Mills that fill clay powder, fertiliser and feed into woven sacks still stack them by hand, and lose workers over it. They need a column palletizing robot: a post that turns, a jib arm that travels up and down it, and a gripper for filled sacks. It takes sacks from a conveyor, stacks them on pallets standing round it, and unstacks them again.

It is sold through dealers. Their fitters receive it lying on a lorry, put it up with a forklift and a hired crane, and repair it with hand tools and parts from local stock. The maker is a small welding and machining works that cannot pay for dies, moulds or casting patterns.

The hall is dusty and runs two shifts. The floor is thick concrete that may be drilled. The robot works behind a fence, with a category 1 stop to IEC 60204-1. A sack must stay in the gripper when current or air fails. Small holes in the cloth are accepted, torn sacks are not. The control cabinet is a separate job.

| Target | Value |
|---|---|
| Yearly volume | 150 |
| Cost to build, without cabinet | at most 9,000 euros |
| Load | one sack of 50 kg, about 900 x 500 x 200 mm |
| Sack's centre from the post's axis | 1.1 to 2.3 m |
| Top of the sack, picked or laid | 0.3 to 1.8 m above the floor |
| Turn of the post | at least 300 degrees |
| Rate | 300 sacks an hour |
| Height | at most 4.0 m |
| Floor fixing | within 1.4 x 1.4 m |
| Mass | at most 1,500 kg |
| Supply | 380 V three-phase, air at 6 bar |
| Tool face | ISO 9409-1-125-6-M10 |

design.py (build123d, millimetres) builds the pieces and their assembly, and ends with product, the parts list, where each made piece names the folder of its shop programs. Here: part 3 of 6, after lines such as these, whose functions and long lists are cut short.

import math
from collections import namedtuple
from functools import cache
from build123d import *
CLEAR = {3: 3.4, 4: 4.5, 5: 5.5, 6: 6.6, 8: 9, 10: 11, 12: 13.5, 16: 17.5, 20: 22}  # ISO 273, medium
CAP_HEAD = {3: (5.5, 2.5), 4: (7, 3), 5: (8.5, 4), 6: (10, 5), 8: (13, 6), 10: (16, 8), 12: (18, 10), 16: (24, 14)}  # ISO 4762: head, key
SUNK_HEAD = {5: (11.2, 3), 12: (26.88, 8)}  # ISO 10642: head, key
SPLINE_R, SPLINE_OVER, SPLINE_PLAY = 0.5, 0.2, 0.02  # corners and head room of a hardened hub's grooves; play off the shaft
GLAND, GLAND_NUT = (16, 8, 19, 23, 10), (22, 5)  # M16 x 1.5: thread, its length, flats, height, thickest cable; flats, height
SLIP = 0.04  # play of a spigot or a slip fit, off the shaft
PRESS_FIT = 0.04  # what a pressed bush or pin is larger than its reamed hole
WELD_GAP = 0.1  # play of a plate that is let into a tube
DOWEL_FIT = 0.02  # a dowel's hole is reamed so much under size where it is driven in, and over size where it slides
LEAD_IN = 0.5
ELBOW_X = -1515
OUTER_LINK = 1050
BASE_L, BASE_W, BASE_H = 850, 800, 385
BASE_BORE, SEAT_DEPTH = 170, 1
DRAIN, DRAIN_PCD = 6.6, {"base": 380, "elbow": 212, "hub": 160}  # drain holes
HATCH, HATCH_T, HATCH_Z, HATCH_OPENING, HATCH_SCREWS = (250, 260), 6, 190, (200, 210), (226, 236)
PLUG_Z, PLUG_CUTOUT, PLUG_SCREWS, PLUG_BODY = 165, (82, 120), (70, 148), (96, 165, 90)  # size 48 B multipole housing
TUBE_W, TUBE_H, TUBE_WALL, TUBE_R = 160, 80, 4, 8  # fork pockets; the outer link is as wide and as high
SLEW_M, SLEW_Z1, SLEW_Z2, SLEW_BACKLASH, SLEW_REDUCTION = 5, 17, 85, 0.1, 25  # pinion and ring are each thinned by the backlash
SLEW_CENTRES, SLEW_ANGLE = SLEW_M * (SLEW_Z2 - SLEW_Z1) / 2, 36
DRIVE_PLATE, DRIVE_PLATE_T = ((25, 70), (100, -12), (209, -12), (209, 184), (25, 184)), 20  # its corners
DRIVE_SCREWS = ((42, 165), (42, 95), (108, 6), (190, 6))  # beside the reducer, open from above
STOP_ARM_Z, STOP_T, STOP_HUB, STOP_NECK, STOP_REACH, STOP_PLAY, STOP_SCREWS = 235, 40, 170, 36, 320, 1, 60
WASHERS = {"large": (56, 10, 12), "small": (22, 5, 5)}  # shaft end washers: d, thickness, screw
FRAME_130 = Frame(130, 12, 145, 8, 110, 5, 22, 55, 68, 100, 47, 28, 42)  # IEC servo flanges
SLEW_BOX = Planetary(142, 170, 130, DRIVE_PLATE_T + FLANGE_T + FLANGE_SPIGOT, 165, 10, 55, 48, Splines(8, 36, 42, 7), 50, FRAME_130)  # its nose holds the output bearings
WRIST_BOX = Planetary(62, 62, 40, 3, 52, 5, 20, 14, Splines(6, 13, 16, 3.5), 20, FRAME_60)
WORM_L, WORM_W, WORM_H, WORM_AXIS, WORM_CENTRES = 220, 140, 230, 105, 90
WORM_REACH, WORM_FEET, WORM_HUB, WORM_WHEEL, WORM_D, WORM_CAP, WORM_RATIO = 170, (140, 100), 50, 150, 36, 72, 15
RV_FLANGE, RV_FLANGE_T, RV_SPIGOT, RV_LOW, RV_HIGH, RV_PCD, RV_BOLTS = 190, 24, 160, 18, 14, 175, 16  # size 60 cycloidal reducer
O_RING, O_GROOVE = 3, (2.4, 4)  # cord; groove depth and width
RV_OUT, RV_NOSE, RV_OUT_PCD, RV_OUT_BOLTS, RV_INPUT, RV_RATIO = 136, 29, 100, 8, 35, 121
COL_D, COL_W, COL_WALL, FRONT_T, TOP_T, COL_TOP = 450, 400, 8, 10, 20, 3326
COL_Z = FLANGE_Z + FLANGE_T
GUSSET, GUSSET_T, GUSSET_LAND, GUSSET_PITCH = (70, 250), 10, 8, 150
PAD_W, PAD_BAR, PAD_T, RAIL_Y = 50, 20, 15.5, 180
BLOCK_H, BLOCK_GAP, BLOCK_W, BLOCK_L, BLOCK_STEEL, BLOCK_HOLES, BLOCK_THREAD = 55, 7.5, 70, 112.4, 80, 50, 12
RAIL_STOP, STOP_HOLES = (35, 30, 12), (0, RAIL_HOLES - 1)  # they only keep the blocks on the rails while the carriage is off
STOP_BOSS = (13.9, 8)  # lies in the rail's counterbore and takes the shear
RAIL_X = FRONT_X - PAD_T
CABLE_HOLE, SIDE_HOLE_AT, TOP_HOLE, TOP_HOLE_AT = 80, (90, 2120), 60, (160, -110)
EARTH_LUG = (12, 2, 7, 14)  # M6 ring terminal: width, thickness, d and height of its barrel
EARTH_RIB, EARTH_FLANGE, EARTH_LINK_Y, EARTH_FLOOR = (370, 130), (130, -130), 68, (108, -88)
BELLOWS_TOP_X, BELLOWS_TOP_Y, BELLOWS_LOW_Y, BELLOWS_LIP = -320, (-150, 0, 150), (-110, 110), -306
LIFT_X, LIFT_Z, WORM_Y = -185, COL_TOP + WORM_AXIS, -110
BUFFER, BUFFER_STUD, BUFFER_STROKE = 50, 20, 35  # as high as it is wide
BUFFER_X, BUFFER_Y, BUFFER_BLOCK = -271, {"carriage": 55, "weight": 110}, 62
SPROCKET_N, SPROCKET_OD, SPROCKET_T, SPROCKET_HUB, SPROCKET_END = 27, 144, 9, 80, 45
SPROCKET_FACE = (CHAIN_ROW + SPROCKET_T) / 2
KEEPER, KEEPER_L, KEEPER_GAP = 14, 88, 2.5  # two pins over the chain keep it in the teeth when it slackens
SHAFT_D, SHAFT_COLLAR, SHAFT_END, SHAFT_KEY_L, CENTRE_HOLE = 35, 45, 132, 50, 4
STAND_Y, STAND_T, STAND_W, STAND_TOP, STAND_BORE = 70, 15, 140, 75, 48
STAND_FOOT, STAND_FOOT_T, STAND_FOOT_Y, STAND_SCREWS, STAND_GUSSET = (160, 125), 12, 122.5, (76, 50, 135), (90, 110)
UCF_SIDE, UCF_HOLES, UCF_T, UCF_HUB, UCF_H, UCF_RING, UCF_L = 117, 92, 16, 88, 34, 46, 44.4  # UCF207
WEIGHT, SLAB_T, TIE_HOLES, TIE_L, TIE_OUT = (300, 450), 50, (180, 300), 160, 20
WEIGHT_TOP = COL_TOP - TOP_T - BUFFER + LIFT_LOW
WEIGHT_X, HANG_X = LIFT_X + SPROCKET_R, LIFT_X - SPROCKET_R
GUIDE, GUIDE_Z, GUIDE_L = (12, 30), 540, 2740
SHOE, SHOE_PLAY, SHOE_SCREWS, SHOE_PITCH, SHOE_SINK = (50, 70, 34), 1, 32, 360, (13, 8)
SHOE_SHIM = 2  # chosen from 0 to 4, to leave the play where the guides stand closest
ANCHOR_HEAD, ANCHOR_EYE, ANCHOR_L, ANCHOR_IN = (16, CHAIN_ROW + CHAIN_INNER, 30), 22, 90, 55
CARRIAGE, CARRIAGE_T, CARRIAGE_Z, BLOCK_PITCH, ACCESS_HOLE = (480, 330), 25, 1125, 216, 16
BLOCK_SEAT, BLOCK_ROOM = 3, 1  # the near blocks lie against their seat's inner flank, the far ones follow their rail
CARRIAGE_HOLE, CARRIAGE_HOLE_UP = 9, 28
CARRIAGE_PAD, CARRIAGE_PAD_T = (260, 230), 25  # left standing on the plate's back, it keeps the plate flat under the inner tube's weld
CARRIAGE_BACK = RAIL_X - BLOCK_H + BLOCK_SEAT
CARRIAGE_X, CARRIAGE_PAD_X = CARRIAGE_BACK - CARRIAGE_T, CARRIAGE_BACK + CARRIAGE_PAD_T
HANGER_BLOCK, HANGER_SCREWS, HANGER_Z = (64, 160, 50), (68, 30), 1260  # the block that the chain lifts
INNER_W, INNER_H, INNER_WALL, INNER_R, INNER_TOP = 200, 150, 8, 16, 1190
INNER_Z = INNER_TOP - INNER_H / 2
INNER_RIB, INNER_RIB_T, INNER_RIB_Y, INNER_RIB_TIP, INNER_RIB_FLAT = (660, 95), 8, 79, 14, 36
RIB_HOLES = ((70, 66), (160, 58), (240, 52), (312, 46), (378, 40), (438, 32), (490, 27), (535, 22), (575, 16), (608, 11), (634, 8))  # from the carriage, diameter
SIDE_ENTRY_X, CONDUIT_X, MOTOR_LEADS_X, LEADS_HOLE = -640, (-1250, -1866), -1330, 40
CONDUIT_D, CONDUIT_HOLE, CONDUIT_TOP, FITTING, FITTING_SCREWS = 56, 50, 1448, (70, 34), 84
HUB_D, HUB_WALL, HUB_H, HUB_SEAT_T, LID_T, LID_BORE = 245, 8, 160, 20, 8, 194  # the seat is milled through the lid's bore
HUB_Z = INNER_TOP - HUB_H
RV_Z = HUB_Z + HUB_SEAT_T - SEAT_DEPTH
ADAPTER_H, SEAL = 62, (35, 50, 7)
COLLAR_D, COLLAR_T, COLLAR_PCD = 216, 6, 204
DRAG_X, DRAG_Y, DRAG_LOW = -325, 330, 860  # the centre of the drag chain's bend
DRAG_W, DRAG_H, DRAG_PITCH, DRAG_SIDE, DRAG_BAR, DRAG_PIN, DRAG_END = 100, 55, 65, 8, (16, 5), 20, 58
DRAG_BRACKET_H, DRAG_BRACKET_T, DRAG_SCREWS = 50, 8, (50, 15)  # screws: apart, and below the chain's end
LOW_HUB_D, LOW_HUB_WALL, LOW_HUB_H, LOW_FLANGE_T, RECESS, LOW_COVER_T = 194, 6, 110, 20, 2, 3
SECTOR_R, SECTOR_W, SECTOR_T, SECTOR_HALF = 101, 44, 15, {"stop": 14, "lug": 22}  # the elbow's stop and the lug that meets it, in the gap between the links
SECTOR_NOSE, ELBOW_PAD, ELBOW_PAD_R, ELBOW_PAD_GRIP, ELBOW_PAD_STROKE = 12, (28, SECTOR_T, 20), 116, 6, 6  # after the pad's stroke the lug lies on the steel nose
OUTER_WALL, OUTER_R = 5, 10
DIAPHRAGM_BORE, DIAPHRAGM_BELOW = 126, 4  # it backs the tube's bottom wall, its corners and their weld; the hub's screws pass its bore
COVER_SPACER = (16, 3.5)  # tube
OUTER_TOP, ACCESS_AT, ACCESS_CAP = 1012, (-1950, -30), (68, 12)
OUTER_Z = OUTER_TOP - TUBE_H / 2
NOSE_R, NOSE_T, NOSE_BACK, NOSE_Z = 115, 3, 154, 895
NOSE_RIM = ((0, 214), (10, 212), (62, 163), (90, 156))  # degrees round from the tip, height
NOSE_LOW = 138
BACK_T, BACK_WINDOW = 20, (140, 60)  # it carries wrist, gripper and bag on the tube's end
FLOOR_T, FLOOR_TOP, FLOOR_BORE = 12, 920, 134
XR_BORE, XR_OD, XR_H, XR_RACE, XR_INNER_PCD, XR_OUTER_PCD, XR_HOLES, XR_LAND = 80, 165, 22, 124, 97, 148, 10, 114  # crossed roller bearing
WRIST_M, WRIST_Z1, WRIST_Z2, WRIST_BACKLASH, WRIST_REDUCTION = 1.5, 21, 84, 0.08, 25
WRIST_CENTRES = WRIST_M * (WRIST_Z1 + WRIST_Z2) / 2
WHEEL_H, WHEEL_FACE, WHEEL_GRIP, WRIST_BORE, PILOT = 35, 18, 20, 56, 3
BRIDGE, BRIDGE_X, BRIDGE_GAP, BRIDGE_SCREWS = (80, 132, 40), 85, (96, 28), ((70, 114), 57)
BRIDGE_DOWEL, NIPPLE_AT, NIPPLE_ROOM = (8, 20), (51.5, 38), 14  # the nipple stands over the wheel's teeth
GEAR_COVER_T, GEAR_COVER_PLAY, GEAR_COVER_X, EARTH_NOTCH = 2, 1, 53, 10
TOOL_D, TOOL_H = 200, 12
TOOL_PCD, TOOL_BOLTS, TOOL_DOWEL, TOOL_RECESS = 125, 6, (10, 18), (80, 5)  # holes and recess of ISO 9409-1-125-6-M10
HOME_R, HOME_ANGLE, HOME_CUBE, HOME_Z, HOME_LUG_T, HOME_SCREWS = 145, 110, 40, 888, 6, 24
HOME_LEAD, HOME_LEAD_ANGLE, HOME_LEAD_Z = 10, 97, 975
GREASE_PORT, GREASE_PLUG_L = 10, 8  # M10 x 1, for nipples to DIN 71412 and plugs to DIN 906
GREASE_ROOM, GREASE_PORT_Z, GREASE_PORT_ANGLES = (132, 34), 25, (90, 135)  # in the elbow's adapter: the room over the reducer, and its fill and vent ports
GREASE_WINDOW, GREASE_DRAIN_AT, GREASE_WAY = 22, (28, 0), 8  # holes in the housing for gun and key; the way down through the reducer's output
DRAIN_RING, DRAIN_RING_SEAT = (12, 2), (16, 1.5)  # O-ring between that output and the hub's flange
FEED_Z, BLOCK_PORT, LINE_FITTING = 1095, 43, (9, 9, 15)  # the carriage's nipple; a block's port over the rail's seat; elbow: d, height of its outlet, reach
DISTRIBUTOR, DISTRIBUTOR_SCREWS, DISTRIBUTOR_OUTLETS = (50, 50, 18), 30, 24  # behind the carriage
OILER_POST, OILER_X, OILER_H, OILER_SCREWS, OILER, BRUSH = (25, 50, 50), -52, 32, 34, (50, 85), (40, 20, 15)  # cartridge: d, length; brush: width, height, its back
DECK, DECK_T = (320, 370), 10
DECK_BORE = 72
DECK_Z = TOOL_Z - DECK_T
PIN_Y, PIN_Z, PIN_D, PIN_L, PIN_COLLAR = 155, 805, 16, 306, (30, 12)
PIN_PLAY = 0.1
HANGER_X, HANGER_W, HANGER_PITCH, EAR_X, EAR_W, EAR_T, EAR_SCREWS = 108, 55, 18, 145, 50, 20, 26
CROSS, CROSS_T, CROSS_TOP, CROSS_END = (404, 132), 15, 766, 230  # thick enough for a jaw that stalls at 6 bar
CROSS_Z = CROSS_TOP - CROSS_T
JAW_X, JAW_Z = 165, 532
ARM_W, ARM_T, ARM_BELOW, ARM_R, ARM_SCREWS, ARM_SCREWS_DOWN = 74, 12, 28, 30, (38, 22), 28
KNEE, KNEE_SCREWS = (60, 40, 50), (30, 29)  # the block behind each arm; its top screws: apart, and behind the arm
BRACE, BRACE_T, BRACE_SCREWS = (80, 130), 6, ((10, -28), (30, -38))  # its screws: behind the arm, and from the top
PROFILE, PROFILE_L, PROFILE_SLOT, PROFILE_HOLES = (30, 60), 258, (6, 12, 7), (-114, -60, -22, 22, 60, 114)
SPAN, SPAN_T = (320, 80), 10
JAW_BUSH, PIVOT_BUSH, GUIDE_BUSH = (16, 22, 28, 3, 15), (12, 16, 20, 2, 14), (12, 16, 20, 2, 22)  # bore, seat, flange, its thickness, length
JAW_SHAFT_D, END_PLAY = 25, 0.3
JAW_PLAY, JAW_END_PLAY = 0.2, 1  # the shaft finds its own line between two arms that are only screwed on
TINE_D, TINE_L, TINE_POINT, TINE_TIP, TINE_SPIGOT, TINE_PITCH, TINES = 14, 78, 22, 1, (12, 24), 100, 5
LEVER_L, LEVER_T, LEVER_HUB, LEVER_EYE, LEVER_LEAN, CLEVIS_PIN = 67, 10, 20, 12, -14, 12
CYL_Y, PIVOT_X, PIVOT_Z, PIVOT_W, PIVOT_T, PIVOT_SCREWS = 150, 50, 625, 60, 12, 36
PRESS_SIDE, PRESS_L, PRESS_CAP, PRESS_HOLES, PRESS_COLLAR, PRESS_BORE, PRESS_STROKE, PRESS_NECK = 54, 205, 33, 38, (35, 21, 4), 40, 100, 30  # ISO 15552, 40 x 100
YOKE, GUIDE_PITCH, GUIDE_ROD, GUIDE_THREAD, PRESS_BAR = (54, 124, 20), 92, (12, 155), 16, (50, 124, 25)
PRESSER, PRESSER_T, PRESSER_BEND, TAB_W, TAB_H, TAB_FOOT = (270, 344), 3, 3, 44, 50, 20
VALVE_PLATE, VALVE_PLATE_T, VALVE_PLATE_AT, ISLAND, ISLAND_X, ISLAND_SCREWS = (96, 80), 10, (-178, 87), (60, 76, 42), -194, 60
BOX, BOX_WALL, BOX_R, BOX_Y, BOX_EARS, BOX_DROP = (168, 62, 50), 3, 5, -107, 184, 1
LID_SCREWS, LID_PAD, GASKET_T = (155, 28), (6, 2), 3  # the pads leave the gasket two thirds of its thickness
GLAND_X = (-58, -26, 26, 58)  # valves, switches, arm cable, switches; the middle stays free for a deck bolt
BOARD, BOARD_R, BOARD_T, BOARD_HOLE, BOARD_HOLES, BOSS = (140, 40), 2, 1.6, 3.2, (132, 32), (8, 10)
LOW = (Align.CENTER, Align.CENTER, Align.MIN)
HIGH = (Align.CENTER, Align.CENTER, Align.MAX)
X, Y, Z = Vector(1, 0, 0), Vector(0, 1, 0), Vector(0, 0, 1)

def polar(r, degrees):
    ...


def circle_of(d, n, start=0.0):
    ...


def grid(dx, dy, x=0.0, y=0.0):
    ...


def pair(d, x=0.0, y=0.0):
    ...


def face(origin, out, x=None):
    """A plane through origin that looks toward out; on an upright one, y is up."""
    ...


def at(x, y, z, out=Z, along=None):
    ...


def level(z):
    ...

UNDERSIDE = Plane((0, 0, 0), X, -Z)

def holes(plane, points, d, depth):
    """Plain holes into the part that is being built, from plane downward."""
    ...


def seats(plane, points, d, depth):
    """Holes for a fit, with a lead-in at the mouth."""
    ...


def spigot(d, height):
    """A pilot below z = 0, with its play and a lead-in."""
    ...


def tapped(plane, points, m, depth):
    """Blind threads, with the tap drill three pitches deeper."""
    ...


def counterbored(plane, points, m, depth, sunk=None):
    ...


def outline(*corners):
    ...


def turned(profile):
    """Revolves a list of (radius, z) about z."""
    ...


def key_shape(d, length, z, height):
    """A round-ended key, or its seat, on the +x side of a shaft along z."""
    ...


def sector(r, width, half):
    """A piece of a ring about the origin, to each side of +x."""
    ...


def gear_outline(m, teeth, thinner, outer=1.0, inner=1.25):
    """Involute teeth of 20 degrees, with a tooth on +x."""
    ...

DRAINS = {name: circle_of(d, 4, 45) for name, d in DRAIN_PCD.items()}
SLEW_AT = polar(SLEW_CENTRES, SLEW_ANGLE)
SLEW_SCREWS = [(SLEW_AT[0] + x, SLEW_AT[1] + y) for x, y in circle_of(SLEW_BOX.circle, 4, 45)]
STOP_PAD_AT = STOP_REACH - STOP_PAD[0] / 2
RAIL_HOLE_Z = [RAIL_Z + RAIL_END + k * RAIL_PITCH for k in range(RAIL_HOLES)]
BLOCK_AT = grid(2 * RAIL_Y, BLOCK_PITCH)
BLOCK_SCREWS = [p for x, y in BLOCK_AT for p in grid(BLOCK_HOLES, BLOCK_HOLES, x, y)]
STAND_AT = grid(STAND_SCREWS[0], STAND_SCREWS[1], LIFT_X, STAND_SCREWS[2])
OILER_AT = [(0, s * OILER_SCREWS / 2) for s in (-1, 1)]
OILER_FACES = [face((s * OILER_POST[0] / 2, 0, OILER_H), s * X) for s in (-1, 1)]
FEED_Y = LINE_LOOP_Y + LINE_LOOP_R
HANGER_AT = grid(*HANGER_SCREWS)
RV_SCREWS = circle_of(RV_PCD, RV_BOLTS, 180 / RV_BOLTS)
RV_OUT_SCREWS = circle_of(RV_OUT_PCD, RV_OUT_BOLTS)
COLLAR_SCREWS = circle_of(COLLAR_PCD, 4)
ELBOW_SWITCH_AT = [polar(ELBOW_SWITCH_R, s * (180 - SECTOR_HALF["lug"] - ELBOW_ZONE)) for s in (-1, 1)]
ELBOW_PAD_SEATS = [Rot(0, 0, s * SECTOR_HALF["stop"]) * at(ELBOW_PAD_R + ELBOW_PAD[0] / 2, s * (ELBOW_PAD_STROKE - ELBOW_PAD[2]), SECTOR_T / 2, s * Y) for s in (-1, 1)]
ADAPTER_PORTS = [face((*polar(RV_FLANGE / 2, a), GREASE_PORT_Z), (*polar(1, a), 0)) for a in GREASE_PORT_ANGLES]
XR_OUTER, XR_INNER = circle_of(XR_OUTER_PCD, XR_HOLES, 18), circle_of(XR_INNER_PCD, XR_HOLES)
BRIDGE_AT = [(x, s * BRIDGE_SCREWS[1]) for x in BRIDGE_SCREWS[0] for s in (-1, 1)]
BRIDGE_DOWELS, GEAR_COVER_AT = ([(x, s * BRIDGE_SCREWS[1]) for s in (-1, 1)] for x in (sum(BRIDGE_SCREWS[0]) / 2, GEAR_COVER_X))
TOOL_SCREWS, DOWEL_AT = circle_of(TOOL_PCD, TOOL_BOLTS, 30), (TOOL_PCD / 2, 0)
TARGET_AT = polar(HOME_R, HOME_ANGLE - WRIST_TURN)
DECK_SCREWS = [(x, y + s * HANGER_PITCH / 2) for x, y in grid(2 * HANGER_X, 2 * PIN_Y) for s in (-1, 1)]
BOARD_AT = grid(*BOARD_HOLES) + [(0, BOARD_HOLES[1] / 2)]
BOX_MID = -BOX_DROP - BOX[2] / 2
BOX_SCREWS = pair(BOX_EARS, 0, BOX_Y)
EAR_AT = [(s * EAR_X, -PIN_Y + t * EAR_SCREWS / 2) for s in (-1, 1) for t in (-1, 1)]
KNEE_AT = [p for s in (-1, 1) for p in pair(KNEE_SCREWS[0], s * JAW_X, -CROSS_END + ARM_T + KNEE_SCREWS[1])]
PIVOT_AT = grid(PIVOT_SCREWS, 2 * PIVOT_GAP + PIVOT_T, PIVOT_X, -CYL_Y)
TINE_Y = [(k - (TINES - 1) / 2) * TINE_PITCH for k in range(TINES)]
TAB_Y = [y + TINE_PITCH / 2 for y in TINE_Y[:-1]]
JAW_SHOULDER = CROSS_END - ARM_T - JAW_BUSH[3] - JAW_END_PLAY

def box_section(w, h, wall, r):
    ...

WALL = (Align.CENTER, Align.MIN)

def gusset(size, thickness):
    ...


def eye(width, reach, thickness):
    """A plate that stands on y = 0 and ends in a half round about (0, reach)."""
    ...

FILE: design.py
def drag_bracket(root):
    """Stands out from a wall at y = root to the drag chain's far edge."""
    Box(DRAG_Y + DRAG_W / 2 - root, DRAG_BRACKET_H, DRAG_BRACKET_T, align=(Align.MIN, Align.MAX, Align.MIN))
    holes(level(DRAG_BRACKET_T), pair(DRAG_SCREWS[0], DRAG_Y - root, -DRAG_SCREWS[1]), 6, DRAG_BRACKET_T)


@cache
def make_column_bracket():
    with BuildPart() as bracket:
        drag_bracket(COL_W / 2)
    return bracket.part


@cache
def make_link_bracket():
    with BuildPart() as bracket:
        drag_bracket(INNER_W / 2)
    return bracket.part


@cache
def make_rail_stop():
    with BuildPart() as stop:
        Box(*RAIL_STOP, align=LOW)
        spigot(STOP_BOSS[0] + SLIP, STOP_BOSS[1])
        holes(level(RAIL_STOP[2]), [(0, 0)], CLEAR[8], RAIL_STOP[2] + STOP_BOSS[1])
    return stop.part


# ================================================================ slew and lift drives
def pinion(m, teeth, backlash, g):
    s = g.splines
    extrude(gear_outline(m, teeth, backlash), g.seat, dir=Z)
    seats(level(g.seat), [(0, 0)], s.minor, g.seat)
    with BuildSketch() as grooves:
        with PolarLocations(0, s.teeth):
            RectangleRounded(s.major / 2 + SPLINE_OVER, s.width, SPLINE_R, align=(Align.MIN, Align.CENTER))
    extrude(grooves.sketch, g.seat, mode=Mode.SUBTRACT)


@cache
def make_drive_plate():
    """The slew axis stands at its origin. The reducer is screwed to it on the bench, and its nose centres it in the flange."""
    with BuildPart() as plate:
        extrude(outline(*DRIVE_PLATE), DRIVE_PLATE_T, dir=Z)
        holes(level(DRIVE_PLATE_T), [SLEW_AT], SLEW_BOX.spigot + 1, DRIVE_PLATE_T)
        holes(level(DRIVE_PLATE_T), DRIVE_SCREWS, CLEAR[12], DRIVE_PLATE_T)
        counterbored(UNDERSIDE, [(x, -y) for x, y in SLEW_SCREWS], SLEW_BOX.screw, DRIVE_PLATE_T)
    return plate.part


@cache
def make_slew_pinion():
    with BuildPart() as gear:
        pinion(SLEW_M, SLEW_Z1, SLEW_BACKLASH, SLEW_BOX)
    return gear.part


def washer_profile(size):
    d, thick, m = WASHERS[size]
    sunk = (SUNK_HEAD[m][0] - CLEAR[m]) / 2
    return [(CLEAR[m] / 2, 0), (d / 2, 0), (d / 2, thick - 1), (d / 2 - 1, thick), (SUNK_HEAD[m][0] / 2, thick), (CLEAR[m] / 2, thick - sunk)]


@cache
def make_end_washer():
    with BuildPart() as washer:
        turned(washer_profile("large"))
    return washer.part


@cache
def make_pinion_washer():
    with BuildPart() as washer:
        turned(washer_profile("small"))
    return washer.part


SHAFT_START = WORM_Y - WORM_W / 2 + 1
SHAFT_KEYS = (WORM_Y, (SPROCKET_END - SPROCKET_FACE) / 2)
SHAFT_THREAD = 26


def lift_shaft_profile():
    r, collar, inner = SHAFT_D / 2 - SLIP / 4, SHAFT_COLLAR / 2, WORM_Y + WORM_W / 2
    return [(0, SHAFT_START), (r - 1, SHAFT_START), (r, SHAFT_START + 1), (r, inner), (collar, inner), (collar, -SPROCKET_FACE), (r, -SPROCKET_FACE), (r, SHAFT_END - 1),
            (r - 1, SHAFT_END), (0, SHAFT_END)]


@cache
def make_lift_shaft():
    with BuildPart() as shaft:
        turned(lift_shaft_profile())
        for z in SHAFT_KEYS:
            add(key_shape(SHAFT_D, SHAFT_KEY_L, z, SHAFT_D), mode=Mode.SUBTRACT)
        tapped(face((0, 0, SHAFT_START), -Z), [(0, 0)], 12, SHAFT_THREAD)
        with Locations((0, 0, SHAFT_END)):
            Cone(0, CENTRE_HOLE * math.tan(math.radians(30)), CENTRE_HOLE, align=HIGH, mode=Mode.SUBTRACT)
    return shaft.part

@cache
def make_stand_foot():
    with BuildPart() as foot:
        with BuildSketch():
            RectangleRounded(*STAND_FOOT, 6)
        extrude(amount=STAND_FOOT_T)
        holes(level(STAND_FOOT_T), [(x - LIFT_X, y - STAND_FOOT_Y) for x, y in STAND_AT], CLEAR[12], STAND_FOOT_T)
    return foot.part


@cache
def make_stand_upright():
    """The shaft runs through its origin."""
    with BuildPart() as upright:
        with Locations((0, STAND_TOP)):
            Box(STAND_W, STAND_TOP + WORM_AXIS - STAND_FOOT_T, STAND_T, align=(Align.CENTER, Align.MAX, Align.MIN))
        holes(level(STAND_T), [(0, 0)], STAND_BORE, STAND_T)
        holes(level(STAND_T), grid(UCF_HOLES, UCF_HOLES), 12, STAND_T)
    return upright.part


@cache
def make_stand_gusset():
    with BuildPart() as plate:
        gusset(STAND_GUSSET, COL_WALL)
    return plate.part


@cache
def make_chain_keeper():
    with BuildPart() as pin:
        Cylinder(KEEPER / 2, KEEPER_L, align=HIGH)
    return pin.part


@cache
def make_oiler_post():
    """The cartridge screws into one end of its cross hole, and the brush into the other."""
    with BuildPart() as post:
        Box(*OILER_POST, align=LOW)
        holes(level(OILER_POST[2]), OILER_AT, CLEAR[6], OILER_POST[2])
        holes(OILER_FACES[1], [(0, 0)], GREASE_PORT, OILER_POST[0])
    return post.part


def slab_with(hole):
    with BuildSketch() as plan:
        RectangleRounded(*WEIGHT, 8)
    extrude(plan.sketch, SLAB_T)
    holes(level(SLAB_T), grid(*TIE_HOLES), hole, SLAB_T)


@cache
def make_weight_slab():
    with BuildPart() as slab:
        slab_with(CLEAR[16])
    return slab.part


@cache
def make_weight_back():
    """Tapped for the tie rods, so that nothing stands out toward the leads."""
    with BuildPart() as slab:
        slab_with(16)
    return slab.part


WEIGHT_EDGE = Plane((0, WEIGHT[1] / 2, SLAB_T / 2), X, Y)


@cache
def make_weight_core():
    """The middle slab, which takes the chain, the shoes, and two buffers or lifting eyes."""
    with BuildPart() as slab:
        add(make_weight_slab())
        tapped(WEIGHT_EDGE, [(0, 0)], 16, ANCHOR_IN + 4)
        tapped(WEIGHT_EDGE, pair(2 * BUFFER_Y["weight"]), 10, BUFFER_STUD + 3)
        for s in (-1, 1):
            tapped(Plane((s * WEIGHT[0] / 2, 0, SLAB_T / 2), Z, s * X), grid(SHOE_SCREWS, SHOE_PITCH), 6, 14)
    return slab.part


SHOE_FLOOR = COL_W / 2 - COL_WALL - GUIDE[1] - WEIGHT[0] / 2 - SHOE_SHIM - SHOE_PLAY


@cache
def make_shoe_shim():
    with BuildPart() as shim:
        Box(*SHOE[:2], SHOE_SHIM, align=LOW)
        holes(level(SHOE_SHIM), pair(SHOE_SCREWS), CLEAR[6], SHOE_SHIM)
    return shim.part


@cache
def make_weight_shoe():
    with BuildPart() as shoe:
        Box(*SHOE, align=LOW)
        with Locations((0, 0, SHOE_FLOOR)):
            Box(GUIDE[0] + 2 * SHOE_PLAY, SHOE[1], SHOE[2], align=LOW, mode=Mode.SUBTRACT)
        holes(level(SHOE[2]), pair(SHOE_SCREWS), CLEAR[6], SHOE[2])
        holes(level(SHOE[2]), pair(SHOE_SCREWS), *SHOE_SINK)
    return shoe.part


# ================================================================ carriage and inner link
BLOCK_SEAT_X = (-RAIL_Y, RAIL_Y + BLOCK_ROOM)


@cache
def make_carriage_plate():
    """Its back lies on z = 0, with a pad behind the inner tube and a milled seat for each pair of blocks."""
    with BuildPart() as plate:
        Box(*CARRIAGE, CARRIAGE_T, align=LOW)
        with Locations((0, INNER_Z - CARRIAGE_Z)):
            Box(*CARRIAGE_PAD, CARRIAGE_PAD_T, align=HIGH)
        with Locations(*[(x, 0) for x in BLOCK_SEAT_X]):
            Box(BLOCK_W + 2 * BLOCK_ROOM, CARRIAGE[1], BLOCK_SEAT, align=LOW, mode=Mode.SUBTRACT)
        holes(level(CARRIAGE_T), [(0, CARRIAGE_HOLE_UP - CARRIAGE[1] / 2)], CARRIAGE_HOLE, CARRIAGE_T)
        holes(level(CARRIAGE_T), BLOCK_SCREWS, CLEAR[8], CARRIAGE_T)
        holes(level(CARRIAGE_T), pair(2 * RAIL_Y), ACCESS_HOLE, CARRIAGE_T)
        counterbored(level(CARRIAGE_T), [(x, y + HANGER_Z - CARRIAGE_Z) for x, y in HANGER_AT], 8, CARRIAGE_T)
        tapped(Plane((0, CARRIAGE[1] / 2, CARRIAGE_T / 2), X, Y), [(y, 0) for y in BELLOWS_LOW_Y], 5, 11)
        tapped(UNDERSIDE.offset(CARRIAGE_PAD_T), pair(DISTRIBUTOR_SCREWS), 5, 10)
        holes(level(CARRIAGE_T), [(-FEED_Y, FEED_Z - CARRIAGE_Z)], 6, CARRIAGE_T)
    return plate.part


@cache
def make_chain_block():
    """Its face on the carriage lies on x = 0."""
    with BuildPart() as block:
        Box(*HANGER_BLOCK, align=(Align.MIN, Align.CENTER, Align.CENTER))
        holes(level(HANGER_BLOCK[2] / 2), [(HANG_X - CARRIAGE_BACK, 0)], CLEAR[16], HANGER_BLOCK[2])
        tapped(face((0, 0, 0), -X), HANGER_AT, 8, 20)
        tapped(level(HANGER_BLOCK[2] / 2), [(BUFFER_X - CARRIAGE_BACK, s * BUFFER_Y["carriage"]) for s in (-1, 1)], 10, BUFFER_STUD + 3)
    return block.part


def cope(hub, width, wall):
    """How far from the hub's axis a coped tube is sawn: its side walls then just touch the hub."""
    return math.sqrt((hub / 2) ** 2 - (width / 2 - wall) ** 2)


@cache
def make_inner_tube():
    """The elbow's axis stands at its origin."""
    top = level(INNER_H / 2)
    with BuildPart() as tube:
        start = cope(HUB_D, INNER_W, INNER_WALL)
        extrude(Pos(start, 0, 0) * box_section(INNER_W, INNER_H, INNER_WALL, INNER_R), CARRIAGE_X - ELBOW_X - start, dir=X)
        holes(top, [(0, 0)], HUB_D, INNER_H)
        holes(top, [(CONDUIT_X[0] - ELBOW_X, 0)], CONDUIT_HOLE, INNER_WALL)
        holes(top, [(CONDUIT_X[0] - ELBOW_X, s * FITTING_SCREWS / 2) for s in (-1, 1)], 4, INNER_WALL)
        holes(top, [(MOTOR_LEADS_X - ELBOW_X, EARTH_LINK_Y)], 6, INNER_WALL)
        holes(top, [(MOTOR_LEADS_X - ELBOW_X, 0)], LEADS_HOLE, INNER_WALL)
        holes(level(INNER_R - INNER_H / 2), ELBOW_SWITCH_AT, 12, INNER_R)
        holes(face((SIDE_ENTRY_X - ELBOW_X, INNER_W / 2, 0), Y), [(0, 0)], CABLE_HOLE, INNER_WALL)
    return tube.part


@cache
def make_inner_rib():
    length, height = INNER_RIB
    slope = (height - INNER_RIB_TIP) / (length - INNER_RIB_FLAT)
    with BuildPart() as rib:
        extrude(outline((0, 0), (length, 0), (length, INNER_RIB_TIP), (INNER_RIB_FLAT, height), (0, height)), INNER_RIB_T, dir=Z)
        for x, d in RIB_HOLES:
            holes(level(INNER_RIB_T), [(x, (INNER_RIB_TIP + slope * (length - x)) / 2)], d, INNER_RIB_T)
    return rib.part


def pipe(d, wall, height):
    Cylinder(d / 2, height, align=LOW)
    Hole(d / 2 - wall)


@cache
def make_elbow_housing():
    with BuildPart() as housing:
        pipe(HUB_D, HUB_WALL, HUB_H)
        for a in GREASE_PORT_ANGLES:
            holes(face((*polar(HUB_D / 2, a), RV_Z + RV_FLANGE_T + GREASE_PORT_Z - HUB_Z), (*polar(1, a), 0)), [(0, 0)], GREASE_WINDOW, 2 * HUB_WALL)
    return housing.part


HUB_INSIDE = HUB_D - 2 * HUB_WALL - WELD_GAP
LOW_HUB_INSIDE = LOW_HUB_D - 2 * LOW_HUB_WALL - WELD_GAP


@cache
def make_elbow_seat():
    with BuildPart() as seat:
        Cylinder(HUB_INSIDE / 2, HUB_SEAT_T, align=LOW)
        seats(level(HUB_SEAT_T - SEAT_DEPTH), [(0, 0)], RV_SPIGOT, HUB_SEAT_T)
        holes(level(HUB_SEAT_T), [(0, 0)], RV_FLANGE + 1, SEAT_DEPTH)
        holes(level(HUB_SEAT_T), RV_SCREWS, 8, HUB_SEAT_T)
        holes(level(HUB_SEAT_T), DRAINS["elbow"], DRAIN, HUB_SEAT_T)
    return seat.part


@cache
def make_elbow_stop():
    """The elbow's axis stands at its origin. Each flank has a seat for a pad, which takes a run-on at creep speed, and a nose that bears the drive's peak torque."""
    with BuildPart() as stop:
        extrude(sector(SECTOR_R, SECTOR_W, SECTOR_HALF["stop"]), SECTOR_T)
        with BuildSketch():
            with Locations(Rot(0, 0, SECTOR_HALF["stop"]) * Pos(SECTOR_R + SECTOR_NOSE, ELBOW_PAD_STROKE - ELBOW_PAD[2])):
                Rectangle(SECTOR_W, ELBOW_PAD[2], align=Align.MIN)
            mirror(about=Plane.XZ)
        extrude(amount=SECTOR_T, dir=Z, mode=Mode.SUBTRACT)
        for seat in ELBOW_PAD_SEATS:
            tapped(Plane(seat), [(0, 0)], 5, 12)
    return stop.part


@cache
def make_elbow_lug():
    """The elbow's axis stands at its origin. It stands on the outer link, close to the hub; its top works the zone switches."""
    with BuildPart() as lug:
        extrude(sector(SECTOR_R, SECTOR_W, SECTOR_HALF["lug"]), SECTOR_T)
    return lug.part


@cache
def make_elbow_lid():
    with BuildPart() as lid:
        Cylinder(HUB_INSIDE / 2, LID_T, align=LOW)
        Hole(LID_BORE / 2)
        holes(level(LID_T), COLLAR_SCREWS, 5, LID_T)
    return lid.part


def adapter_profile():
    f, r, c = FRAME_130, RV_FLANGE / 2, LEAD_IN
    low, high, (room, roof) = RV_HIGH + 1, ADAPTER_H - f.spigot_h - 1, GREASE_ROOM
    return [(RV_SPIGOT / 2 + 1, 0), (r - c, 0), (r, c), (r, ADAPTER_H - c), (r - c, ADAPTER_H), (f.spigot / 2 + c, ADAPTER_H), (f.spigot / 2, ADAPTER_H - c),
            (f.spigot / 2, high), (SEAL[1] / 2 + c, high), (SEAL[1] / 2, high - c),
            (SEAL[1] / 2, high - SEAL[2] - 4), (SEAL[1] / 2 - 3, high - SEAL[2] - 4), (SEAL[1] / 2 - 3, roof), (room / 2, roof), (room / 2, low),
            (RV_SPIGOT / 2, low), (RV_SPIGOT / 2, O_RING)]


@cache
def make_motor_adapter():
    with BuildPart() as adapter:
        turned(adapter_profile())
        holes(level(ADAPTER_H), RV_SCREWS, CLEAR[8], ADAPTER_H)
        tapped(level(ADAPTER_H), circle_of(FRAME_130.circle, 4, 45), 8, 21)
        for port in ADAPTER_PORTS:
            holes(port, [(0, 0)], GREASE_PORT, RV_FLANGE / 4)
    return adapter.part


@cache
def make_motor_collar():
    with BuildPart() as collar:
        with BuildSketch():
            Circle(COLLAR_D / 2)
            RectangleRounded(FRAME_130.side + 1, FRAME_130.side + 1, 8, mode=Mode.SUBTRACT)
        extrude(amount=COLLAR_T)
        holes(level(COLLAR_T), COLLAR_SCREWS, CLEAR[5], COLLAR_T)
    return collar.part


# ================================================================ outer link and wrist
@cache
def make_outer_hub():
    with BuildPart() as hub:
        pipe(LOW_HUB_D, LOW_HUB_WALL, LOW_HUB_H)
    return hub.part


@cache
def make_hub_flange():
    with BuildPart() as flange:
        Cylinder(LOW_HUB_INSIDE / 2, LOW_FLANGE_T, align=LOW)
        seats(level(LOW_FLANGE_T), [(0, 0)], RV_OUT, RECESS)
        holes(level(LOW_FLANGE_T), RV_OUT_SCREWS, CLEAR[12], LOW_FLANGE_T)
        holes(level(LOW_FLANGE_T), [(0, 0)], 8, LOW_FLANGE_T)
        holes(level(LOW_FLANGE_T), DRAINS["hub"], DRAIN, LOW_FLANGE_T)
        holes(level(LOW_FLANGE_T), [GREASE_DRAIN_AT], GREASE_PORT, LOW_FLANGE_T)
        holes(level(LOW_FLANGE_T - RECESS), [GREASE_DRAIN_AT], *DRAIN_RING_SEAT)
    return flange.part


@cache
def make_hub_diaphragm():
    with BuildPart() as ring:
        Cylinder(LOW_HUB_INSIDE / 2, LOW_FLANGE_T, align=LOW)
        Hole(DIAPHRAGM_BORE / 2)
        holes(level(LOW_FLANGE_T), DRAINS["hub"], DRAIN, LOW_FLANGE_T)
    return ring.part


@cache
def make_cover_spacer():
    with BuildPart() as spacer:
        pipe(*COVER_SPACER, LOW_HUB_H - LOW_FLANGE_T)
    return spacer.part


@cache
def make_hub_cover():
    with BuildPart() as cover:
        Cylinder(LOW_HUB_D / 2, LOW_COVER_T, align=LOW)
        Hole(CLEAR[8] / 2)
    return cover.part


OUTER_FITTING = [(CONDUIT_X[1] - ELBOW_X, s * FITTING_SCREWS / 2) for s in (-1, 1)]


@cache
def make_outer_tube():
    """The elbow's axis stands at its origin."""
    top = level(TUBE_H / 2)
    with BuildPart() as tube:
        start = cope(LOW_HUB_D, TUBE_W, OUTER_WALL)
        extrude(Pos(-start, 0, 0) * box_section(TUBE_W, TUBE_H, OUTER_WALL, OUTER_R), OUTER_LINK - NOSE_BACK - start, dir=-X)
        holes(top, [(0, 0)], LOW_HUB_D, TUBE_H)
        holes(top, [(CONDUIT_X[1] - ELBOW_X, 0), (ACCESS_AT[0] - ELBOW_X, ACCESS_AT[1])], CONDUIT_HOLE, OUTER_WALL)
        holes(top, OUTER_FITTING, 4, OUTER_WALL)
        holes(level(OUTER_WALL - TUBE_H / 2), OUTER_FITTING, DRAIN, OUTER_WALL)
    return tube.part


@cache
def make_wrist_nose():
    """Rolled round the wrist's axis, highest at its tip (-x)."""
    above = NOSE_RIM[0][1] + 20

    def blade(degrees, height):
        out = Vector(*polar(1, 180 + degrees), 0)
        return Plane((0, 0, 0), out, out.cross(Z)) * outline((NOSE_R - 10, height), (NOSE_R + 10, height), (NOSE_R + 10, above), (NOSE_R - 10, above))

    with BuildPart() as nose:
        with BuildSketch():
            for r, mode in ((NOSE_R, Mode.ADD), (NOSE_R - NOSE_T, Mode.SUBTRACT)):
                with Locations((NOSE_BACK, 0)):
                    SlotCenterToCenter(2 * NOSE_BACK, 2 * r, mode=mode)
            Rectangle(2 * NOSE_BACK, 2 * NOSE_R, mode=Mode.INTERSECT)
        extrude(amount=NOSE_RIM[0][1] + 10)
        for s in (-1, 1):
            for (a, low), (b, high) in zip(NOSE_RIM, NOSE_RIM[1:]):
                loft([blade(s * (a + (b - a) * k / 6), low + (high - low) * k / 6) for k in range(7)], mode=Mode.SUBTRACT)
        extrude(Plane.XZ * outline((0, NOSE_RIM[-1][1]), (NOSE_BACK, NOSE_LOW), (NOSE_BACK, above), (0, above)), NOSE_R, both=True, mode=Mode.SUBTRACT)
        holes(face((*polar(NOSE_R, HOME_LEAD_ANGLE), HOME_LEAD_Z - NOSE_Z), (*polar(1, HOME_LEAD_ANGLE), 0)), [(0, 0)], HOME_LEAD, 2 * NOSE_T)
    return nose.part


@cache
def make_wrist_back():
    with BuildPart() as wall:
        with BuildSketch():
            Rectangle(2 * (NOSE_R - NOSE_T), NOSE_LOW, align=WALL)
            with Locations((0, OUTER_Z - NOSE_Z)):
                RectangleRounded(*BACK_WINDOW, 10, mode=Mode.SUBTRACT)
        extrude(amount=BACK_T)
    return wall.part


@cache
def make_wrist_floor():
    """The bearing's seat lies in its underside."""
    r = NOSE_R - NOSE_T - WELD_GAP / 2
    with BuildPart() as floor:
        with BuildSketch():
            Circle(r)
            Rectangle(NOSE_BACK - BACK_T, 2 * r, align=(Align.MIN, Align.CENTER))
            Circle(FLOOR_BORE / 2, mode=Mode.SUBTRACT)
        extrude(amount=FLOOR_T)
        seats(UNDERSIDE, [(0, 0)], XR_OD + SLIP, RECESS)
        holes(level(FLOOR_T), XR_OUTER, 5, FLOOR_T)
        holes(level(FLOOR_T), BRIDGE_AT + [EARTH_FLOOR], 6, FLOOR_T)
        holes(level(FLOOR_T), BRIDGE_DOWELS, BRIDGE_DOWEL[0] - DOWEL_FIT, FLOOR_T)
    return floor.part


@cache
def make_sensor_lug():
    with BuildPart() as lug:
        with BuildSketch():
            with Locations((HOME_R - 10, 0)):
                RectangleRounded(HOME_CUBE + 20, HOME_CUBE + 4, 4)
            Circle(NOSE_R, mode=Mode.SUBTRACT)
        extrude(amount=HOME_LUG_T)
        holes(level(HOME_LUG_T), [(HOME_R, s * HOME_SCREWS / 2) for s in (-1, 1)], CLEAR[5], HOME_LUG_T)
    return lug.part


def wheel_profile(stock=0):
    r, pilot, c = WRIST_M * (WRIST_Z2 + 2) / 2, (XR_BORE - SLIP) / 2 + stock, LEAD_IN
    return [(WRIST_BORE / 2, -PILOT), (pilot - c, -PILOT), (pilot, c - PILOT), (pilot, 0), (XR_LAND / 2, 0), (XR_LAND / 2, WHEEL_H - WHEEL_FACE - 2),
            (XR_LAND / 2 + 2, WHEEL_H - WHEEL_FACE), (r, WHEEL_H - WHEEL_FACE), (r, WHEEL_H), (WRIST_BORE / 2 + 2, WHEEL_H), (WRIST_BORE / 2, WHEEL_H - 2)]


@cache
def make_wrist_wheel():
    with BuildPart() as wheel:
        turned(wheel_profile())
        extrude(level(-PILOT) * gear_outline(WRIST_M, WRIST_Z2, WRIST_BACKLASH, 1.1), WHEEL_H + PILOT, dir=Z, mode=Mode.INTERSECT)
        counterbored(level(WHEEL_H), XR_INNER[::2], 5, WHEEL_H, WHEEL_H - WHEEL_GRIP)
    return wheel.part


@cache
def make_wrist_pinion():
    with BuildPart() as gear:
        pinion(WRIST_M, WRIST_Z1, WRIST_BACKLASH, WRIST_BOX)
    return gear.part


@cache
def make_motor_bridge():
    """The reducer's axis stands at its origin; two dowels hold the gears' centre distance."""
    with BuildPart() as bridge:
        with Locations((BRIDGE_X - WRIST_CENTRES, 0, 0)):
            Box(*BRIDGE, align=LOW)
            Box(BRIDGE[0], *BRIDGE_GAP, align=LOW, mode=Mode.SUBTRACT)
        holes(level(BRIDGE[2]), [(0, 0)], WRIST_BOX.spigot, BRIDGE[2] - BRIDGE_GAP[1])
        counterbored(face((0, 0, BRIDGE_GAP[1]), -Z), circle_of(WRIST_BOX.circle, 4, 45), 5, BRIDGE[2] - BRIDGE_GAP[1])
        holes(level(BRIDGE[2]), [(x - WRIST_CENTRES, y) for x, y in BRIDGE_AT], CLEAR[6], BRIDGE[2])
        tapped(level(BRIDGE[2]), [(x - WRIST_CENTRES, y) for x, y in GEAR_COVER_AT], 5, 11)
        seats(UNDERSIDE, [(x - WRIST_CENTRES, y) for x, y in BRIDGE_DOWELS], BRIDGE_DOWEL[0] + DOWEL_FIT, BRIDGE[2])
        holes(level(BRIDGE[2]), [(NIPPLE_AT[0] - WRIST_CENTRES, NIPPLE_AT[1])], 6, BRIDGE[2] - BRIDGE_GAP[1])
    return bridge.part


@cache
def make_gear_cover():
    """Keeps fingers and dust out of the wrist's teeth; its slot passes the reducer and the leads, so it lifts off with them in place."""
    r, back = NOSE_R - NOSE_T - GEAR_COVER_PLAY, NOSE_BACK - BACK_T - GEAR_COVER_PLAY
    with BuildPart() as cover:
        with BuildSketch():
            Circle(r)
            Rectangle(back, 2 * r, align=(Align.MIN, Align.CENTER))
            with Locations((back, 0)):
                SlotCenterToCenter(2 * back, WRIST_BOX.side + 2 * GEAR_COVER_PLAY, mode=Mode.SUBTRACT)
            with Locations(NIPPLE_AT):
                Circle(NIPPLE_ROOM / 2, mode=Mode.SUBTRACT)
                Rectangle(NIPPLE_ROOM, NIPPLE_ROOM, align=(Align.CENTER, Align.MAX), mode=Mode.SUBTRACT)
            with Locations((back, EARTH_FLOOR[1])):
                SlotCenterToCenter(2 * (back - EARTH_FLOOR[0] - EARTH_LUG[0]), EARTH_NOTCH, mode=Mode.SUBTRACT)
        extrude(amount=GEAR_COVER_T)
        holes(level(GEAR_COVER_T), BRIDGE_AT, CAP_HEAD[6][0] + 2 * GEAR_COVER_PLAY, GEAR_COVER_T)
        holes(level(GEAR_COVER_T), GEAR_COVER_AT, CLEAR[5], GEAR_COVER_T)
    return cover.part


def tool_profile():
    pilot, c = XR_BORE / 2 - SLIP / 2, LEAD_IN
    recess, deep = TOOL_RECESS[0] / 2, TOOL_RECESS[1]
    return [(recess + c, 0), (TOOL_D / 2 - c, 0), (TOOL_D / 2, c), (TOOL_D / 2, TOOL_H - RECESS), (XR_LAND / 2 - 1, TOOL_H - RECESS), (XR_LAND / 2 - 1, TOOL_H),
            (pilot, TOOL_H), (pilot, TOOL_H + PILOT - c),
            (pilot - c, TOOL_H + PILOT), (WRIST_BORE / 2, TOOL_H + PILOT), (WRIST_BORE / 2, deep), (recess, deep), (recess, c)]


@cache
def make_tool_flange():
    with BuildPart() as flange:
        turned(tool_profile())
        counterbored(UNDERSIDE, XR_INNER, 5, TOOL_H)
        holes(level(TOOL_H), TOOL_SCREWS, 10, TOOL_H)
        seats(UNDERSIDE, [DOWEL_AT], TOOL_DOWEL[0] - PRESS_FIT, TOOL_H)
    return flange.part


# ================================================================ gripper
@cache
def make_gripper_deck():
    top = level(DECK_T)
    with BuildPart() as deck:
        with BuildSketch():
            RectangleRounded(*DECK, 4)
        extrude(amount=DECK_T)
        holes(top, [(0, 0)], DECK_BORE, DECK_T)
        holes(top, TOOL_SCREWS, CLEAR[10], DECK_T)
        seats(top, [DOWEL_AT], TOOL_DOWEL[0] + 0.05, DECK_T)
        holes(top, DECK_SCREWS, CLEAR[8], DECK_T)
        holes(top, [TARGET_AT], 8, DECK_T)
        holes(top, BOX_SCREWS, 5, DECK_T)
    return deck.part


def deck_ring_profile():
    low, high, top, c = DECK_BORE / 2 - 0.15, TOOL_RECESS[0] / 2 - 0.05, TOOL_RECESS[1] - 0.2, LEAD_IN
    return [(WRIST_BORE / 2 + 2, -DECK_T), (low - c, -DECK_T), (low, c - DECK_T), (low, 0), (high, 0), (high, top), (WRIST_BORE / 2, top), (WRIST_BORE / 2, 2 - DECK_T)]


@cache
def make_deck_ring():
    """Centres the deck in the tool flange's recess, and keeps the leads off its edge."""
    with BuildPart() as ring:
        turned(deck_ring_profile())
    return ring.part


def pin_lug(width, reach, screws):
    eye(width, reach, EAR_T)
    seats(level(EAR_T), [(0, reach)], PIN_D, EAR_T)
    tapped(Plane((0, 0, EAR_T / 2), X, -Y), pair(screws), 8, 19)


@cache
def make_hanger():
    with BuildPart() as hanger:
        pin_lug(HANGER_W, DECK_Z - PIN_Z, HANGER_PITCH)
    return hanger.part


@cache
def make_ear():
    reach = PIN_Z - CROSS_TOP
    with BuildPart() as ear:
        pin_lug(EAR_W, reach, EAR_SCREWS)
        holes(Plane((-EAR_W / 2, reach, EAR_T / 2), Y, -X), [(0, 0)], 6, EAR_W / 2)
    return ear.part


def hanger_pin_profile():
    r = (PIN_D - PIN_PLAY) / 2
    return [(0, -PIN_L / 2), (r - 1, -PIN_L / 2), (r, 1 - PIN_L / 2), (r, PIN_L / 2 - 1), (r - 1, PIN_L / 2), (0, PIN_L / 2)]


@cache
def make_hanger_pin():
    with BuildPart() as pin:
        turned(hanger_pin_profile())
    return pin.part


@cache
def make_cross_plate():
    top = level(CROSS_T)
    with BuildPart() as plate:
        with BuildSketch():
            with Locations((0, CROSS[1] / 2 - CROSS_END)):
                RectangleRounded(*CROSS, 2)
        extrude(amount=CROSS_T)
        holes(top, EAR_AT + KNEE_AT, CLEAR[8], CROSS_T)
        holes(top, pair(2 * EAR_X, 0, PROFILE_HOLES[0]), 8, CROSS_T)
        holes(top, PIVOT_AT, CLEAR[6], CROSS_T)
    return plate.part


def profile_outline():
    """Two T-slots in each wide side."""
    (w, h), (mouth, wide, deep) = PROFILE, PROFILE_SLOT
    slot = [(w / 2, -mouth / 2), (w / 2 - 2, -mouth / 2), (w / 2 - 2, -wide / 2), (w / 2 - deep, -wide / 2)]
    slot += [(x, -y) for x, y in reversed(slot)]
    half = [(w / 2 - 1, -h / 2), (w / 2, 1 - h / 2), *[(x, y + s * h / 4) for s in (-1, 1) for x, y in slot], (w / 2, h / 2 - 1), (w / 2 - 1, h / 2)]
    return half + [(-x, -y) for x, y in half]


@cache
def make_frame_profile():
    with BuildPart() as profile:
        extrude(outline(*profile_outline()), PROFILE_L / 2, both=True)
        holes(Plane((0, PROFILE[1] / 2, 0), Z, Y), [(z, 0) for z in PROFILE_HOLES], CLEAR[8], PROFILE[1])
    return profile.part


@cache
def make_jaw_arm():
    """The tine shaft runs through its origin."""
    height = CROSS_Z - JAW_Z
    with BuildPart() as arm:
        with BuildSketch() as plan:
            with Locations((0, -ARM_BELOW)):
                Rectangle(ARM_W, ARM_BELOW + height, align=WALL)
            fillet(plan.vertices().group_by(Axis.Y)[0], ARM_R)
        extrude(amount=ARM_T)
        seats(UNDERSIDE, [(0, 0)], JAW_BUSH[1], ARM_T)
        holes(level(ARM_T), grid(*ARM_SCREWS, 0, height - ARM_SCREWS_DOWN), CLEAR[6], ARM_T)
    return arm.part


@cache
def make_arm_block():
    """Its top lies on z = 0 and its face against the arm on y = 0."""
    with BuildPart() as block:
        Box(*KNEE, align=(Align.CENTER, Align.MIN, Align.MAX))
        tapped(Plane.XZ, grid(*ARM_SCREWS, 0, -ARM_SCREWS_DOWN), 6, 15)
        tapped(level(0), pair(KNEE_SCREWS[0], 0, KNEE_SCREWS[1]), 8, 19)
        for s in (-1, 1):
            tapped(face((s * KNEE[0] / 2, 0, 0), s * X), [(s * y, z) for y, z in BRACE_SCREWS], 6, 12)
    return block.part


@cache
def make_arm_brace():
    """A gusset in the corner between the cross plate, on y = 0, and the arm, on x = 0."""
    w, h = BRACE
    with BuildPart() as brace:
        extrude(outline((0, 0), (w, 0), (w, -GUSSET_LAND), (GUSSET_LAND, -h), (0, -h)), BRACE_T, dir=Z)
        holes(level(BRACE_T), BRACE_SCREWS, CLEAR[6], BRACE_T)
    return brace.part


@cache
def make_pivot_plate():
    reach = CROSS_Z - PIVOT_Z
    with BuildPart() as plate:
        with BuildSketch() as plan:
            Rectangle(PIVOT_W, reach + 22, align=WALL)
            fillet(plan.vertices().group_by(Axis.Y)[-1], 24)
        extrude(amount=PIVOT_T)
        seats(UNDERSIDE, [(0, -reach)], PIVOT_BUSH[1], PIVOT_T)
        tapped(Plane((0, 0, PIVOT_T / 2), X, -Y), pair(PIVOT_SCREWS), 6, 18)
    return plate.part

def tine_shaft_profile():
    r, journal, c = JAW_SHAFT_D / 2, (JAW_BUSH[0] - JAW_PLAY) / 2, LEAD_IN
    half = [(r, JAW_SHOULDER), (journal, JAW_SHOULDER), (journal, CROSS_END - c), (journal - c, CROSS_END), (0, CROSS_END)]
    return [(x, -z) for x, z in reversed(half)] + half


@cache
def make_tine_shaft():
    with BuildPart() as shaft:
        turned(tine_shaft_profile())
        holes(Plane((0, JAW_SHAFT_D / 2, 0), Z, Y), [(z, 0) for z in TINE_Y], TINE_SPIGOT[0], JAW_SHAFT_D)
    return shaft.part


def tine_profile(stock=0):
    """Its spigot is ground after hardening, and pressed into the shaft."""
    r, spigot = TINE_D / 2, (TINE_SPIGOT[0] + PRESS_FIT) / 2 + stock
    return [(0, -TINE_SPIGOT[1]), (spigot - LEAD_IN, -TINE_SPIGOT[1]), (spigot, LEAD_IN - TINE_SPIGOT[1]), (spigot, 0), (r, 0), (r, TINE_L - TINE_POINT),
            (TINE_TIP / 2, TINE_L), (0, TINE_L)]


@cache
def make_tine():
    with BuildPart() as tine:
        turned(tine_profile())
    return tine.part


@cache
def make_jaw_lever():
    with BuildPart() as lever:
        with BuildSketch() as plan:
            Circle(LEVER_HUB)
            with Locations((0, LEVER_L / 2)):
                SlotCenterToCenter(LEVER_L, 2 * LEVER_EYE, rotation=90)
            fillet(plan.vertices().filter_by_position(Axis.Y, 1, LEVER_HUB), LEVER_EYE)
        extrude(amount=LEVER_T)
        holes(level(LEVER_T), [(0, 0)], JAW_SHAFT_D + 0.3, LEVER_T)
        seats(level(LEVER_T), [(0, LEVER_L)], CLEVIS_PIN, LEVER_T)
    return lever.part


SPAN_AT = grid(2 * EAR_X, 2 * PROFILE_HOLES[3])
VALVE_AT = [(-EAR_X, y) for y in PROFILE_HOLES[4:]]
ISLAND_AT = [(ISLAND_X, VALVE_PLATE_AT[1] + s * ISLAND_SCREWS / 2) for s in (-1, 1)]


@cache
def make_cylinder_span():
    with BuildPart() as span:
        with BuildSketch():
            RectangleRounded(*SPAN, 3)
        extrude(amount=SPAN_T)
        holes(level(SPAN_T), [(0, 0)], PRESS_COLLAR[0] + 0.3, SPAN_T)
        holes(level(SPAN_T), grid(PRESS_HOLES, PRESS_HOLES), CLEAR[6], SPAN_T)
        holes(level(SPAN_T), SPAN_AT, CLEAR[8], SPAN_T)
    return span.part


@cache
def make_valve_plate():
    with BuildPart() as plate:
        with BuildSketch():
            with Locations(VALVE_PLATE_AT):
                RectangleRounded(*VALVE_PLATE, 4)
        extrude(amount=VALVE_PLATE_T)
        holes(level(VALVE_PLATE_T), VALVE_AT, CLEAR[8], VALVE_PLATE_T)
        holes(level(VALVE_PLATE_T), ISLAND_AT, CLEAR[5], VALVE_PLATE_T)
    return plate.part


GUIDE_AT = [(0, -GUIDE_PITCH / 2), (0, GUIDE_PITCH / 2)]


@cache
def make_guide_yoke():
    top = level(YOKE[2])
    with BuildPart() as yoke:
        with BuildSketch():
            RectangleRounded(*YOKE[:2], 6)
        extrude(amount=YOKE[2])
        seats(top, [(0, 0)], PRESS_COLLAR[0], YOKE[2])
        holes(top, grid(PRESS_HOLES, PRESS_HOLES), CLEAR[6], YOKE[2])
        seats(UNDERSIDE, GUIDE_AT, GUIDE_BUSH[1], YOKE[2])
    return yoke.part


def guide_rod_profile():
    r, length = GUIDE_ROD[0] / 2 - SLIP, GUIDE_ROD[1]
    return [(0, 0), (r, 0), (r, length - 1), (r - 1, length), (0, length)]


@cache
def make_guide_rod():
    with BuildPart() as rod:
        turned(guide_rod_profile())
        tapped(UNDERSIDE, [(0, 0)], 6, GUIDE_THREAD)
    return rod.part


@cache
def make_presser_bar():
    with BuildPart() as bar:
        Box(*PRESS_BAR, align=LOW)
        holes(level(PRESS_BAR[2]), [(0, 0)], 12, PRESS_BAR[2])
        holes(level(PRESS_BAR[2]), GUIDE_AT, CLEAR[6], PRESS_BAR[2])
    return bar.part


@cache
def make_presser():
    """Its top lies on z = 0; four tabs on each side turn down between the tines and end in a foot."""
    t, r, edge = PRESSER_T, PRESSER_BEND, PRESSER[0] / 2
    with BuildPart() as presser:
        Box(PRESSER[0] - 2 * (r + 2 * t), PRESSER[1], t, align=HIGH)
        with BuildSketch(*[Plane.XZ.offset(y - TAB_W / 2) for y in TAB_Y]) as tab:
            Polygon((edge - 10, 0), (edge - 10, -t), (edge - t, -t), (edge - t, -TAB_H), (edge + TAB_FOOT, -TAB_H), (edge + TAB_FOOT, t - TAB_H), (edge, t - TAB_H),
                    (edge, 0), align=None)
            for corner, radius in (((edge - t, -t), r), ((edge, t - TAB_H), r), ((edge, 0), r + t), ((edge - t, -TAB_H), r + t)):
                fillet(tab.vertices().sort_by_distance((*corner, 0))[0], radius)
            mirror(about=Plane.YZ)
        extrude(amount=TAB_W, dir=-Y)
        holes(level(0), GUIDE_AT, CLEAR[6], t)
    return presser.part


@cache
def make_junction_box():
    """Its ears lie on z = 0 against the deck; it opens toward -y, and the glands stand in its back."""
    mouth = face((0, -BOX[1] / 2, BOX_MID), -Y)
    with BuildPart() as box:
        with BuildSketch(mouth):
            RectangleRounded(BOX[0], BOX[2], BOX_R)
        extrude(amount=-BOX[1])
        with BuildSketch():
            SlotCenterToCenter(BOX_EARS, 16)
        extrude(amount=-2 * BOX_WALL)
        with BuildSketch(mouth):
            RectangleRounded(BOX[0] - 2 * BOX_WALL, BOX[2] - 2 * BOX_WALL, BOX_R - BOX_WALL)
            with GridLocations(*LID_SCREWS, 2, 2):
                Circle(BOSS[0] / 2, mode=Mode.SUBTRACT)
        extrude(amount=BOX_WALL - BOX[1], mode=Mode.SUBTRACT)
        holes(mouth, grid(*LID_SCREWS), 2.3, 12)
        holes(level(0), pair(BOX_EARS), CLEAR[5], 2 * BOX_WALL)
        holes(face((0, BOX[1] / 2, BOX_MID), Y), [(x, 0) for x in GLAND_X], GLAND[0] + 0.5, BOX_WALL)
    return box.part


@cache
def make_box_lid():
    """Its inner face lies on z = 0. It carries the board, so the plugs come out with it."""
    with BuildPart() as lid:
        with BuildSketch():
            RectangleRounded(BOX[0], BOX[2], BOX_R)
        extrude(amount=-BOX_WALL)
        with GridLocations(*LID_SCREWS, 2, 2):
            Cylinder(LID_PAD[0] / 2, LID_PAD[1], align=LOW)
        with Locations(*BOARD_AT):
            Cylinder(BOSS[0] / 2, BOSS[1], align=LOW)
        holes(level(LID_PAD[1]), grid(*LID_SCREWS), BOARD_HOLE, LID_PAD[1] + BOX_WALL)
        holes(level(BOSS[1]), BOARD_AT, 2.3, BOSS[1])
    return lid.part


@cache
def make_box_gasket():
    with BuildPart() as gasket:
        with BuildSketch():
            RectangleRounded(BOX[0], BOX[2], BOX_R)
            RectangleRounded(BOX[0] - 2 * BOX_WALL, BOX[2] - 2 * BOX_WALL, BOX_R - BOX_WALL, mode=Mode.SUBTRACT)
        extrude(amount=GASKET_T)
    return gasket.part


@cache
def make_junction_board():
    with BuildPart() as board:
        with BuildSketch():
            RectangleRounded(*BOARD, BOARD_R)
        extrude(amount=BOARD_T)
        holes(level(BOARD_T), BOARD_AT, BOARD_HOLE, BOARD_T)
    return board.part


# ================================================================ where everything lies
def on(frame, points):
    return [frame * Pos(*p) for p in points]


SIDES = (-1, 1)
BACK = at(BASE_L / 2, 0, HATCH_Z, X)
PLUG = at(BASE_L / 2 + HATCH_T, 0, PLUG_Z, X)
STOP_PADS = [at(STOP_PAD_AT, s * STOP_NECK / 2, STOP_ARM_Z + STOP_T / 2, s * Y) for s in SIDES]
SLEW = Pos(*SLEW_AT, COL_Z + DRIVE_PLATE_T)
SLEW_OUT = SLEW * Rot(0, 0, SLEW_ANGLE)
SLEW_IN = SLEW * Rot(0, 0, -90)
SLEW_MOTOR = SLEW_IN * Pos(0, 0, SLEW_BOX.length)
SHAFT = at(LIFT_X, 0, LIFT_Z, Y)
UCF = SHAFT * Pos(0, 0, STAND_Y + STAND_T)
LIFT_MOTOR = at(LIFT_X + WORM_REACH, WORM_Y, LIFT_Z + WORM_CENTRES, X, -Z)
WEIGHT_Z = WEIGHT_TOP - WEIGHT[1] / 2
SHOES = [at(WEIGHT_X, s * (WEIGHT[0] / 2 + SHOE_SHIM), WEIGHT_Z + t * SHOE_PITCH / 2, s * Y) for s in SIDES for t in SIDES]
RAILS = [at(RAIL_X, s * RAIL_Y, 0, -X) for s in SIDES]
BLOCKS = on(at(RAIL_X, 0, CARRIAGE_Z, -X), BLOCK_AT)
GREASE_ELBOWS = [at(RAIL_X - BLOCK_PORT, s * RAIL_Y, CARRIAGE_Z + t * (BLOCK_PITCH - BLOCK_L) / 2, -t * Z, -s * Y) for s in SIDES for t in SIDES]
FEED = at(CARRIAGE_BACK, FEED_Y, FEED_Z, X, -Z)
OILER_SEAT = Pos(OILER_X, 0, COL_TOP)
RAIL_SPOTS = [(0, z) for k, z in enumerate(RAIL_HOLE_Z) if k not in STOP_HOLES]
STOP_SPOTS = [(0, RAIL_HOLE_Z[k]) for k in STOP_HOLES]
HANG_TOP = HANGER_Z + HANGER_BLOCK[2] / 2
WEIGHT_ANCHOR_Z = WEIGHT_TOP + ANCHOR_L - ANCHOR_IN
